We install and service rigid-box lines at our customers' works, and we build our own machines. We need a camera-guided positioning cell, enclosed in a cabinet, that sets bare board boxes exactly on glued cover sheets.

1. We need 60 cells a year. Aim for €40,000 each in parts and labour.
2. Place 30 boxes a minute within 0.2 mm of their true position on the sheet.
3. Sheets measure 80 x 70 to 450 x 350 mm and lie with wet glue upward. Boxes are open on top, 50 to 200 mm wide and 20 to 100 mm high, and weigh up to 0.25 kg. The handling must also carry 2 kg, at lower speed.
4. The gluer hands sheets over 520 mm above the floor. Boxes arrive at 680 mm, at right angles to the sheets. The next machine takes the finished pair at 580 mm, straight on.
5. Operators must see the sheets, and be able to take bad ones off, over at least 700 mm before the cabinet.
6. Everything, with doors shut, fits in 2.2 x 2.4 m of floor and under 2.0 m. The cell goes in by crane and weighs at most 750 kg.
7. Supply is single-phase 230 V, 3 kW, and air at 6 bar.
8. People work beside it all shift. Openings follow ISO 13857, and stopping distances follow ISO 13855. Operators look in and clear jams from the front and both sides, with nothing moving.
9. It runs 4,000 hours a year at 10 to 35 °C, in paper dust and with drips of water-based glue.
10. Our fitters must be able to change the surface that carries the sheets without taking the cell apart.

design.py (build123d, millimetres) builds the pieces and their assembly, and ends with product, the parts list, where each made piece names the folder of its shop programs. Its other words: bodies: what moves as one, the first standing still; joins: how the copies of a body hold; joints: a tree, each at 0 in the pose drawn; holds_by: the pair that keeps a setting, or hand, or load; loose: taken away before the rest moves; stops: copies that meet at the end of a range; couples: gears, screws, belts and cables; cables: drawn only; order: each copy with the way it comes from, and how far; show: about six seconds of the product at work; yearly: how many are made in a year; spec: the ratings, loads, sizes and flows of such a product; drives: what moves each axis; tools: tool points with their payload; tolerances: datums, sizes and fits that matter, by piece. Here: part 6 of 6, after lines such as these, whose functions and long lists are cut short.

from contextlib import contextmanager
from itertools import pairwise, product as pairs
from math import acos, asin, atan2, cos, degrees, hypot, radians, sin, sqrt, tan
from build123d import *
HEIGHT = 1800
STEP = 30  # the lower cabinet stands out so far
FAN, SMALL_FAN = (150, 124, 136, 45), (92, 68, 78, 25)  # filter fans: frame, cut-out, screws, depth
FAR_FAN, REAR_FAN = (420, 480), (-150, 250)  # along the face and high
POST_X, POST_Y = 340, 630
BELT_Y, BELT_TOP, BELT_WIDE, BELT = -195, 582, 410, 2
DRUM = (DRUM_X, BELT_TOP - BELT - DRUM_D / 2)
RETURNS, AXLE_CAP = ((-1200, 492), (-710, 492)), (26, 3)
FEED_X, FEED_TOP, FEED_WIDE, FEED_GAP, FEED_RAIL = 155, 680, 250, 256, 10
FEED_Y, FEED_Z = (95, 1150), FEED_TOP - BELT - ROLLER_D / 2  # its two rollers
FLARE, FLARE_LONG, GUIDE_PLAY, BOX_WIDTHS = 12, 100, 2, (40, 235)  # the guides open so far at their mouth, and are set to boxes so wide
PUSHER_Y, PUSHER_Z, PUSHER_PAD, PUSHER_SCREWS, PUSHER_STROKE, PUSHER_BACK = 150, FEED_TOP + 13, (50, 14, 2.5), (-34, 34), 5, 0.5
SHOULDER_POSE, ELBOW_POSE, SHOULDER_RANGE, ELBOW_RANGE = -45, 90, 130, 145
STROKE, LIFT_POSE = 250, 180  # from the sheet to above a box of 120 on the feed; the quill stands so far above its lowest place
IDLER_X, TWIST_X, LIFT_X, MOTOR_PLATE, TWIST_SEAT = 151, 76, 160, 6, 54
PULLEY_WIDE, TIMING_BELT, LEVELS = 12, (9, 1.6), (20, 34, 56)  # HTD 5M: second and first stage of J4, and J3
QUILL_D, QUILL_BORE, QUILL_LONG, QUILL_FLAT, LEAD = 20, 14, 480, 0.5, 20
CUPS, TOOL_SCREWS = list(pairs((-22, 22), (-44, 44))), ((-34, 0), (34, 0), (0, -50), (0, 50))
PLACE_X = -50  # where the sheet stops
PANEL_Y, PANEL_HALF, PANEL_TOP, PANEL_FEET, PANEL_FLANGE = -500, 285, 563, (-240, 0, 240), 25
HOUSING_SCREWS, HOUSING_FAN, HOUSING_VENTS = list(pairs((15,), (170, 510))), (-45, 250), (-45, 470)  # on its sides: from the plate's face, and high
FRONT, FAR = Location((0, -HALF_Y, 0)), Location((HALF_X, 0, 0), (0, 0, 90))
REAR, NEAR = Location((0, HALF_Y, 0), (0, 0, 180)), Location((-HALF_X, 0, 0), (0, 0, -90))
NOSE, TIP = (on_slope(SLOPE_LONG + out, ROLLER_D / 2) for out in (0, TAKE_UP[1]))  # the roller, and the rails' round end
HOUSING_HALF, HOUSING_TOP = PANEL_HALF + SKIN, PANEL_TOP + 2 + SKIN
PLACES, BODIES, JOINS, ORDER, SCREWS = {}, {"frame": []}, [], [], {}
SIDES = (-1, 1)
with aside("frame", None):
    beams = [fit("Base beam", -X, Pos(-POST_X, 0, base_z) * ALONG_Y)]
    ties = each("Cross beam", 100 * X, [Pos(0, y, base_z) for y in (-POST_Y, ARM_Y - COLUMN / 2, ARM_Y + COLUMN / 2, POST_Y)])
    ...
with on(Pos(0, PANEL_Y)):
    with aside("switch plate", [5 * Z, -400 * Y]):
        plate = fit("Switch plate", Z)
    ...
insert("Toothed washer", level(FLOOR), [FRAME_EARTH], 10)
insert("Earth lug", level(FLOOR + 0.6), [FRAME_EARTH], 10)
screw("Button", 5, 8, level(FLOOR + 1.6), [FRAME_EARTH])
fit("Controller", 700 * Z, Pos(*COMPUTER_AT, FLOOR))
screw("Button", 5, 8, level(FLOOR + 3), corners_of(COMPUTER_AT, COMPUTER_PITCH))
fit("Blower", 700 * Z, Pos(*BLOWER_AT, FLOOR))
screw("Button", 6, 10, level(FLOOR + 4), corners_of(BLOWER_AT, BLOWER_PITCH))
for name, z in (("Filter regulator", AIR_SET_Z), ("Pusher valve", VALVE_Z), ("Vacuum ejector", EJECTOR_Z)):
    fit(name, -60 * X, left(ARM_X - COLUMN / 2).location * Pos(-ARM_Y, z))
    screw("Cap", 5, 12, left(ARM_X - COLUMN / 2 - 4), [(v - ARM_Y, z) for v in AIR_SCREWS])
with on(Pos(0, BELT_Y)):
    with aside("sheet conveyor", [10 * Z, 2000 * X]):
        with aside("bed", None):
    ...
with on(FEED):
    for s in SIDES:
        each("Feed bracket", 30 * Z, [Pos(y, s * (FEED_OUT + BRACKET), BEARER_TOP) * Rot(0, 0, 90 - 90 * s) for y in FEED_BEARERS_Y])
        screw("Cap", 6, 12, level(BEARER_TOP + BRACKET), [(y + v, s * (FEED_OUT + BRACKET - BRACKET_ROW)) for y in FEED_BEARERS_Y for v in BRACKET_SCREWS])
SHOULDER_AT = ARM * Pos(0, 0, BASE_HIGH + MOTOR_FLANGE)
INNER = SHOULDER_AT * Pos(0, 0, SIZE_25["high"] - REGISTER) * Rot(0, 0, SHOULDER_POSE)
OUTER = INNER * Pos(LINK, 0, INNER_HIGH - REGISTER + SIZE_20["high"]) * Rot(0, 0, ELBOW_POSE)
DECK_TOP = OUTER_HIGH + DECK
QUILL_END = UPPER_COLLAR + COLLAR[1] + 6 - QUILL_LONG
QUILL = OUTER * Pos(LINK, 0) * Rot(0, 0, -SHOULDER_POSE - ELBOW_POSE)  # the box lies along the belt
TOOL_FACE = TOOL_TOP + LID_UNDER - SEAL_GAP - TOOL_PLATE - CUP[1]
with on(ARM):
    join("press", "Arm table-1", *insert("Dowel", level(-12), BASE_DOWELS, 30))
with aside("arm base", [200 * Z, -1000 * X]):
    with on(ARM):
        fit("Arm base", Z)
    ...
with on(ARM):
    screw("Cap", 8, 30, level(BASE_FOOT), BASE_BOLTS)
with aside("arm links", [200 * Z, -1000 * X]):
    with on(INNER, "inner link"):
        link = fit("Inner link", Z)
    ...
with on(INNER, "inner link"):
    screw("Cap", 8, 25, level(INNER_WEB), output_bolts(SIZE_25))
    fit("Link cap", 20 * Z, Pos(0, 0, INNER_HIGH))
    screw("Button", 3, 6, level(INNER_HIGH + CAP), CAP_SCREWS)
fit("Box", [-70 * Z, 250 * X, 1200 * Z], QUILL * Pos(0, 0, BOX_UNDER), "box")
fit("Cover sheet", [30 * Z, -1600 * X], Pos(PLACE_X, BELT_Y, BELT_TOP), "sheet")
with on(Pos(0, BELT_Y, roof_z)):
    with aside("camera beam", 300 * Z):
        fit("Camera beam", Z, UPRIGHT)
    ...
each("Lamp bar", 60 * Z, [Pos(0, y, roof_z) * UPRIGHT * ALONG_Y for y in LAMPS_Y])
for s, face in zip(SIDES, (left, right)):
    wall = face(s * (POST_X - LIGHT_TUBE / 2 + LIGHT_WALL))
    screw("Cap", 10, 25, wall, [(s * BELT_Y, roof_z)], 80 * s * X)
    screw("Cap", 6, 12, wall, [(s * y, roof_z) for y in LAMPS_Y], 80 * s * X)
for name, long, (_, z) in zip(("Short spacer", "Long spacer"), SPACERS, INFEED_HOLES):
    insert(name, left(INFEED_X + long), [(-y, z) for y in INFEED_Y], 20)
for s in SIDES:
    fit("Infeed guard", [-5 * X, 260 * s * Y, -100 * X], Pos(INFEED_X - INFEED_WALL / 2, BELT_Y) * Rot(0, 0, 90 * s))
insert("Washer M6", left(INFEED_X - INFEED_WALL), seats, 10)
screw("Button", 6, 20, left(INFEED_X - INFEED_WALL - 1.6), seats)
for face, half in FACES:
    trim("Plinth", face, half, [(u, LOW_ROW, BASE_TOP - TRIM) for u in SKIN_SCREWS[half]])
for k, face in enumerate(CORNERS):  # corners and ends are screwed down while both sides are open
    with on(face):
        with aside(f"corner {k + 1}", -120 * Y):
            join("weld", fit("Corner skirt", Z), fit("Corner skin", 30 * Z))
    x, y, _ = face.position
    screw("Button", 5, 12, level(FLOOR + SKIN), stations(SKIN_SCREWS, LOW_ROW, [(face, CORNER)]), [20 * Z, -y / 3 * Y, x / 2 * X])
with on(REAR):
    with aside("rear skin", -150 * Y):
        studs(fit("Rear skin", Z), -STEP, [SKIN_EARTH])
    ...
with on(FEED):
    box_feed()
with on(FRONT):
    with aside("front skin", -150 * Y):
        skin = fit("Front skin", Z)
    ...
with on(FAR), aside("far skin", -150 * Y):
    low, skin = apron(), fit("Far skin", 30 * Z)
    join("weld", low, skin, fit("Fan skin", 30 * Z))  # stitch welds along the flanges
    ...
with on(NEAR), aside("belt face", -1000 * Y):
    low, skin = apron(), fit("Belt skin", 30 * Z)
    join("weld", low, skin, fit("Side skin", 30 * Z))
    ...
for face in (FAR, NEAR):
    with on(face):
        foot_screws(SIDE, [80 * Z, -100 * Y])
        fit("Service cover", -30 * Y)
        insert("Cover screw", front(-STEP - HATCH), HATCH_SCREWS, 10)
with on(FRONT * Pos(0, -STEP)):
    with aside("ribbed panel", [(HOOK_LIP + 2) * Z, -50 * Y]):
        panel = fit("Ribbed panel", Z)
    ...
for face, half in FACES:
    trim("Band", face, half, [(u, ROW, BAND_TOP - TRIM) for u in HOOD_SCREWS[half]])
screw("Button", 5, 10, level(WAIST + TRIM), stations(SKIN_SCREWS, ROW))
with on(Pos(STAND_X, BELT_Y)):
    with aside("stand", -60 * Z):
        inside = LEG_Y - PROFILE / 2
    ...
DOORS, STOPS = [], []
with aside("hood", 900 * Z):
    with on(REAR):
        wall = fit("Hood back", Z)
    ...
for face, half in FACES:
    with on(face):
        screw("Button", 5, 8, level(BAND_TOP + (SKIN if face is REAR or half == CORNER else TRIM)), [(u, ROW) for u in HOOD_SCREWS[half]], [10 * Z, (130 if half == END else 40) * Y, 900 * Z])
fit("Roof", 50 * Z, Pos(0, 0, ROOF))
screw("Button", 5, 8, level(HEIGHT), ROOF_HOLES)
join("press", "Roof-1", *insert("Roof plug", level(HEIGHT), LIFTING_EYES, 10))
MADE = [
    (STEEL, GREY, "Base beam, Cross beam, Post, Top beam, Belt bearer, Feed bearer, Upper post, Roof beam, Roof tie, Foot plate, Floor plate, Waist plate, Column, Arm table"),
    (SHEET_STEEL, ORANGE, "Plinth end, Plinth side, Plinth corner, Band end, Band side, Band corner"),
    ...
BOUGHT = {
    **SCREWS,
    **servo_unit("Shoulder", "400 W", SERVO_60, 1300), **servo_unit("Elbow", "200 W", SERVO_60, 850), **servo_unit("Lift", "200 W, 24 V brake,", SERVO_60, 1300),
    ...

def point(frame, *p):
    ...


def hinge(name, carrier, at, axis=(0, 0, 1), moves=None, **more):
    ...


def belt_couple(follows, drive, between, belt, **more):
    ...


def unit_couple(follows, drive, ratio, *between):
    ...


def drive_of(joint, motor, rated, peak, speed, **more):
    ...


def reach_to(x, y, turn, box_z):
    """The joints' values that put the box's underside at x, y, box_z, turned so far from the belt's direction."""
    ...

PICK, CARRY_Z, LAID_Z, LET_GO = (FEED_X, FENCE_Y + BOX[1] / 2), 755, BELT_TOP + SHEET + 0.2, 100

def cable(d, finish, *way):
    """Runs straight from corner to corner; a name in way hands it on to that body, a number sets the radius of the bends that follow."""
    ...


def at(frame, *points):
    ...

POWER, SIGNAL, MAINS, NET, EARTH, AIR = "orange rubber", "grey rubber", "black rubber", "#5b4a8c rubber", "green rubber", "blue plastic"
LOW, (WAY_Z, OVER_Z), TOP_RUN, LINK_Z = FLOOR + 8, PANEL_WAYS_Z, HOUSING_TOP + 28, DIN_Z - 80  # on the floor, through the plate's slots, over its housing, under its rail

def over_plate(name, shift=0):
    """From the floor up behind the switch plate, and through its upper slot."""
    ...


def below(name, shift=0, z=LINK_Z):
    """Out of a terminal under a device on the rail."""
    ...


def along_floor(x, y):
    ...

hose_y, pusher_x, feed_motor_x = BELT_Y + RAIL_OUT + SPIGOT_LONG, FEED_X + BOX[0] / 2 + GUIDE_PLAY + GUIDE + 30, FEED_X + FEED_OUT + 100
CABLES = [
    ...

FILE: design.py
    *(cable(4, SIGNAL, *at(face, *((u - 52, y, z) for y, z in ((45 - STEP, z - 52), (45, z - 52), (45, LOW)))), *along_floor(x, 250), *over_plate("Power supply", shift))
      for face, (u, z), x, shift in ((REAR, REAR_FAN, POST_X - 45, -20), (FAR, FAR_FAN, POST_X - 35, -10))),
    cable(4, SIGNAL, *((HOUSING_HALF - x, PANEL_Y + HOUSING_FAN[0] - 28, HOUSING_FAN[1] + 28) for x in (SMALL_FAN[3], SMALL_FAN[3] + 22)), *below("Power supply", 28, LINK_Z - 5)[::-1]),
]


product = {
    "name": "Camera-guided box positioning cell",
    "yearly": 60,
    "pieces": {**{name: {"folder": name.lower().replace(" ", "_"), "material": material, "finish": finish} for material, finish, names in MADE for name in names.split(", ")}, **BOUGHT},
    "bodies": BODIES,
    "joins": JOINS,
    "joints": [
        hinge("shoulder", "frame", point(INNER, 0, 0, 0), moves="inner link", range=[-SHOULDER_RANGE - SHOULDER_POSE, SHOULDER_RANGE - SHOULDER_POSE], after={"elbow": 25}),  # folded, it clears the walls
        hinge("elbow", "inner link", point(OUTER, 0, 0, 0), moves="outer link", range=[-ELBOW_RANGE - ELBOW_POSE, ELBOW_RANGE - ELBOW_POSE],
              after={"shoulder": -SHOULDER_POSE, "lift": 10, "twist": SHOULDER_POSE}),  # straight ahead and raised, it clears walls and base
        hinge("twist", "outer link", point(QUILL, 0, 0, 0), moves="spline nut", range=[-360, 360]),
        {"name": "lift", "type": "slide", "on": "spline nut", "moves": "quill", "at": point(QUILL, 0, 0, 0), "axis": [0, 0, 1], "range": [-LIFT_POSE, STROKE - LIFT_POSE]},
        hinge("shoulder rotor", "frame", point(SHOULDER_AT, 0, 0, 0)),
        hinge("elbow rotor", "outer link", point(OUTER, 0, 0, 0)),
        hinge("ball nut", "outer link", point(QUILL, 0, 0, DECK_TOP)),
        hinge("lift rotor", "outer link", point(OUTER, LIFT_X, 0, DECK_TOP)),
        hinge("idler", "outer link", point(OUTER, IDLER_X, 0, LEVELS[1])),
        hinge("twist rotor", "outer link", point(OUTER, TWIST_X, 0, TWIST_SEAT)),
        *(hinge(name, "frame", (x, BELT_Y, z), (0, 1, 0)) for name, (x, z) in (("drum", DRUM), ("belt rotor", DRUM), ("nose roller", NOSE), ("return roller 1", RETURNS[0]), ("return roller 2", RETURNS[1]))),
        *(hinge(name, "frame", (FEED_X, y, FEED_Z), (1, 0, 0)) for name, y in zip(("feed roller", "feed drum"), FEED_Y)),
        {"name": "pusher", "type": "slide", "on": "frame", "moves": "pusher", "at": [pusher_x - 30, PUSHER_Y, PUSHER_Z], "axis": [-1, 0, 0], "range": [0, PUSHER_STROKE]},
        *DOORS,
        # the vacuum holds the box on the cups, and lets it go on the sheet
        {"name": "box", "type": "slide", "on": "quill", "moves": "box", "at": point(QUILL, 0, 0, TOOL_FACE), "axis": [0, 0, -1], "range": [0, LET_GO], "loose": True, "holds_by": ["Suction cup-1", "Box-1"]},
        {"name": "sheet", "type": "slide", "on": "frame", "moves": "sheet", "at": [PLACE_X, BELT_Y, BELT_TOP], "axis": [0, 0, 1], "range": [0, 30], "loose": True},
    ],
    "stops": [{"joint": "lift", "at": -LIFT_POSE, "between": ["Stop collar-1", "Ball nut-1"]}, {"joint": "lift", "at": STROKE - LIFT_POSE, "between": ["Stop collar-2", "Spline nut-1"]},
              # the arm's zero is taught against these buffers; within them the controller's work zone keeps the tool off the frame
              *({"joint": "shoulder", "at": s * SHOULDER_RANGE - SHOULDER_POSE, "between": [shoulder_buffer, stop]} for s, stop in zip(SIDES, shoulder_stops)),
              *({"joint": "elbow", "at": s * ELBOW_RANGE - ELBOW_POSE, "between": [elbow_buffer, stop]} for s, stop in zip(SIDES, elbow_stops)),
              *({"joint": "pusher", "at": end, "between": ["Pusher pad-1", "Pusher cylinder-1"]} for end in (0, PUSHER_STROKE)), *STOPS],
    "couples": [
        unit_couple("shoulder rotor", "shoulder", -50, "Shoulder wave generator", "Shoulder flexspline"),
        unit_couple("elbow rotor", "elbow", 50, "Elbow wave generator", "Elbow flexspline"),
        unit_couple("ball nut", "lift", -360 / LEAD, "Ball nut", "Quill"),  # the nut also turns with the twist, to keep the quill's height
        belt_couple("lift rotor", "ball nut", ("Lift pulley", "Nut pulley"), "Lift belt"),
        belt_couple("idler", "twist", ("Idler", "Spline pulley"), "Spline belt"),
        belt_couple("twist rotor", "idler", ("Twist pulley", "Idler"), "Twist belt"),
        unit_couple("belt rotor", "drum", 10, "Gearhead input", "Gearhead output"),
        belt_couple("nose roller", "drum", ("Nose roller", "Drum"), "Sheet belt"),
        *(belt_couple(f"return roller {k}", "drum", (f"Return roller-{k}", "Drum"), "Sheet belt", crossed=True) for k in (1, 2)),
        belt_couple("feed roller", "feed drum", ("Feed roller", "Feed drum"), "Feed belt"),
    ],
    "drives": [
        drive_of("shoulder", "Shoulder", 45, 98, 360),  # 1.27 N m x 50 x 0.72
        drive_of("elbow", "Elbow", 22, 56, 600),  # 0.64 N m x 50 x 0.7
        drive_of("lift", "Lift", 150, 450, 1000, brake=True, **{"with": "twist"}),  # 0.64 N m on a lead of 20 x 0.8
        drive_of("twist", "Twist", 3.4, 10, 1470, brake=True),  # 0.32 N m x 12.2 x 0.9
        drive_of("drum", "Belt", 21, 60, 1700),  # 2.39 N m x 10 x 0.9; 1.2 m/s
        {"joint": "feed drum", "by": ["Gearmotor-1", "Gearmotor shaft-1"], "rated": 3, "peak": 4, "speed": 850},  # 0.3 m/s
        {"joint": "pusher", "by": ["Pusher cylinder-1", "Pusher pad-1"], "rated": 20, "peak": 25, "speed": 100},  # two bores of 6 at 6 bar, less the spring
    ],
    "tools": [{"on": "Suction plate-1", "at": point(QUILL, 0, 0, TOOL_FACE), "payload_kg": 2}],
    # 230 V 16 A: mains inlet, isolator, terminal block, breaker; from there the 24 V supply, and through the filter and two contactors in series the five servo drives and the motor relay.
    # Drives 1 to 5 (15 A peak; shoulder, elbow, lift, twist, belt): an orange 4 x 0.75 lead to each motor (4 x 1.5 to the belt's; 6 x 0.75 to the lift's and the twist's, with two cores for the
    #   24 V brake from the drive's brake output; in the arm's 19-pole socket both brakes share one return) and a violet lead to each multi-turn encoder. Those of the arm plug into the two sockets on its base, and from there those of
    #   elbow, lift and twist, of a torsion grade, pass the conduit, which turns in its glands. The motor relay feeds the blower, and through the rear socket the feed motor, by 3 x 1 leads.
    # 24 V 10 A, from the supply: PLC, safety relay, computer, network switch (cameras and touch panel are powered over Ethernet), output board, three fans,
    #   and from drive to drive their control and brake supply, which stays on in a stop. The servo bus has a port of its own on the computer.
    # Output board (PLC outputs, 3 A fuse): both lamp bars, status lamp and the ejector's valve. PLC: the vacuum switch. Safety relay: the pusher valve, when the PLC asks for it.
    # Earth: green wires from the inlet to studs on frame and rear skin, and from the terminal block to switch plate, ribbed panel, front skin and both sides; each motor has a core of its lead.
    # Both stop buttons, the reset button, the three door locks and the light curtain go to the safety relay on two channels. It switches off the pusher valve, has the drives brake, and after 0.2 s cuts
    #   their safe torque off inputs (a lead from drive to drive) and drops both contactors, whose mirror contacts it reads back; 3 s later, to let the feed belt run down, it unlocks the doors.
    #   It mutes the curtain once a box covers both muting eyes in turn while the PLC reports the belt running, holds that through the belt's dwell,
    #   and ends it when the field is clear or the dwell lasts over 3 s. Fixed guard and tunnel close the ways in of sheet and box.
    # Ducts, the leads' ties, hose clips and the small plugs are left out
    "cables": CABLES,
    "tolerances": {"together": [[f"{kind} door rail", "Hinge plate"] for kind in ("Front", "Side")]},  # each plate is reamed with its rail, and stays with it
    "order": ORDER,
    "show": [
        {"move": {**reach_to(*PICK, 90, CARRY_Z), "feed drum": 540}, "seconds": 1.1},
        {"move": reach_to(*PICK, 90, FEED_TOP + 0.5), "seconds": 0.5},
        {"move": {"pusher": PUSHER_BACK + GUIDE_PLAY}, "seconds": 0.2},
        {"move": {"pusher": 0}, "seconds": 0.2},
        {"move": reach_to(*PICK, 90, CARRY_Z), "seconds": 0.5},
        {"light": True, "move": {**reach_to(PLACE_X, BELT_Y, 180, CARRY_Z), "drum": 840}, "seconds": 1.3},
        {"move": reach_to(PLACE_X, BELT_Y, 180, LAID_Z), "seconds": 0.9},
        {"move": {**reach_to(PLACE_X, BELT_Y, 180, LAID_Z + LET_GO), "box": LET_GO}, "seconds": 0.7},
        {"move": {"front door left": 80, "front door right": 80}, "seconds": 1},
    ],
    "spec": {"grams": 600000, "size": [None, None, HEIGHT], "volts": 230, "watts": 3000,
             "flows": [{"of": "air", "bar": 0.6, "in": point(QUILL, *CUPS[0], TOOL_FACE + 6), "out": point(QUILL, 0, 0, QUILL_END + 1), "bore": 2}]},
}
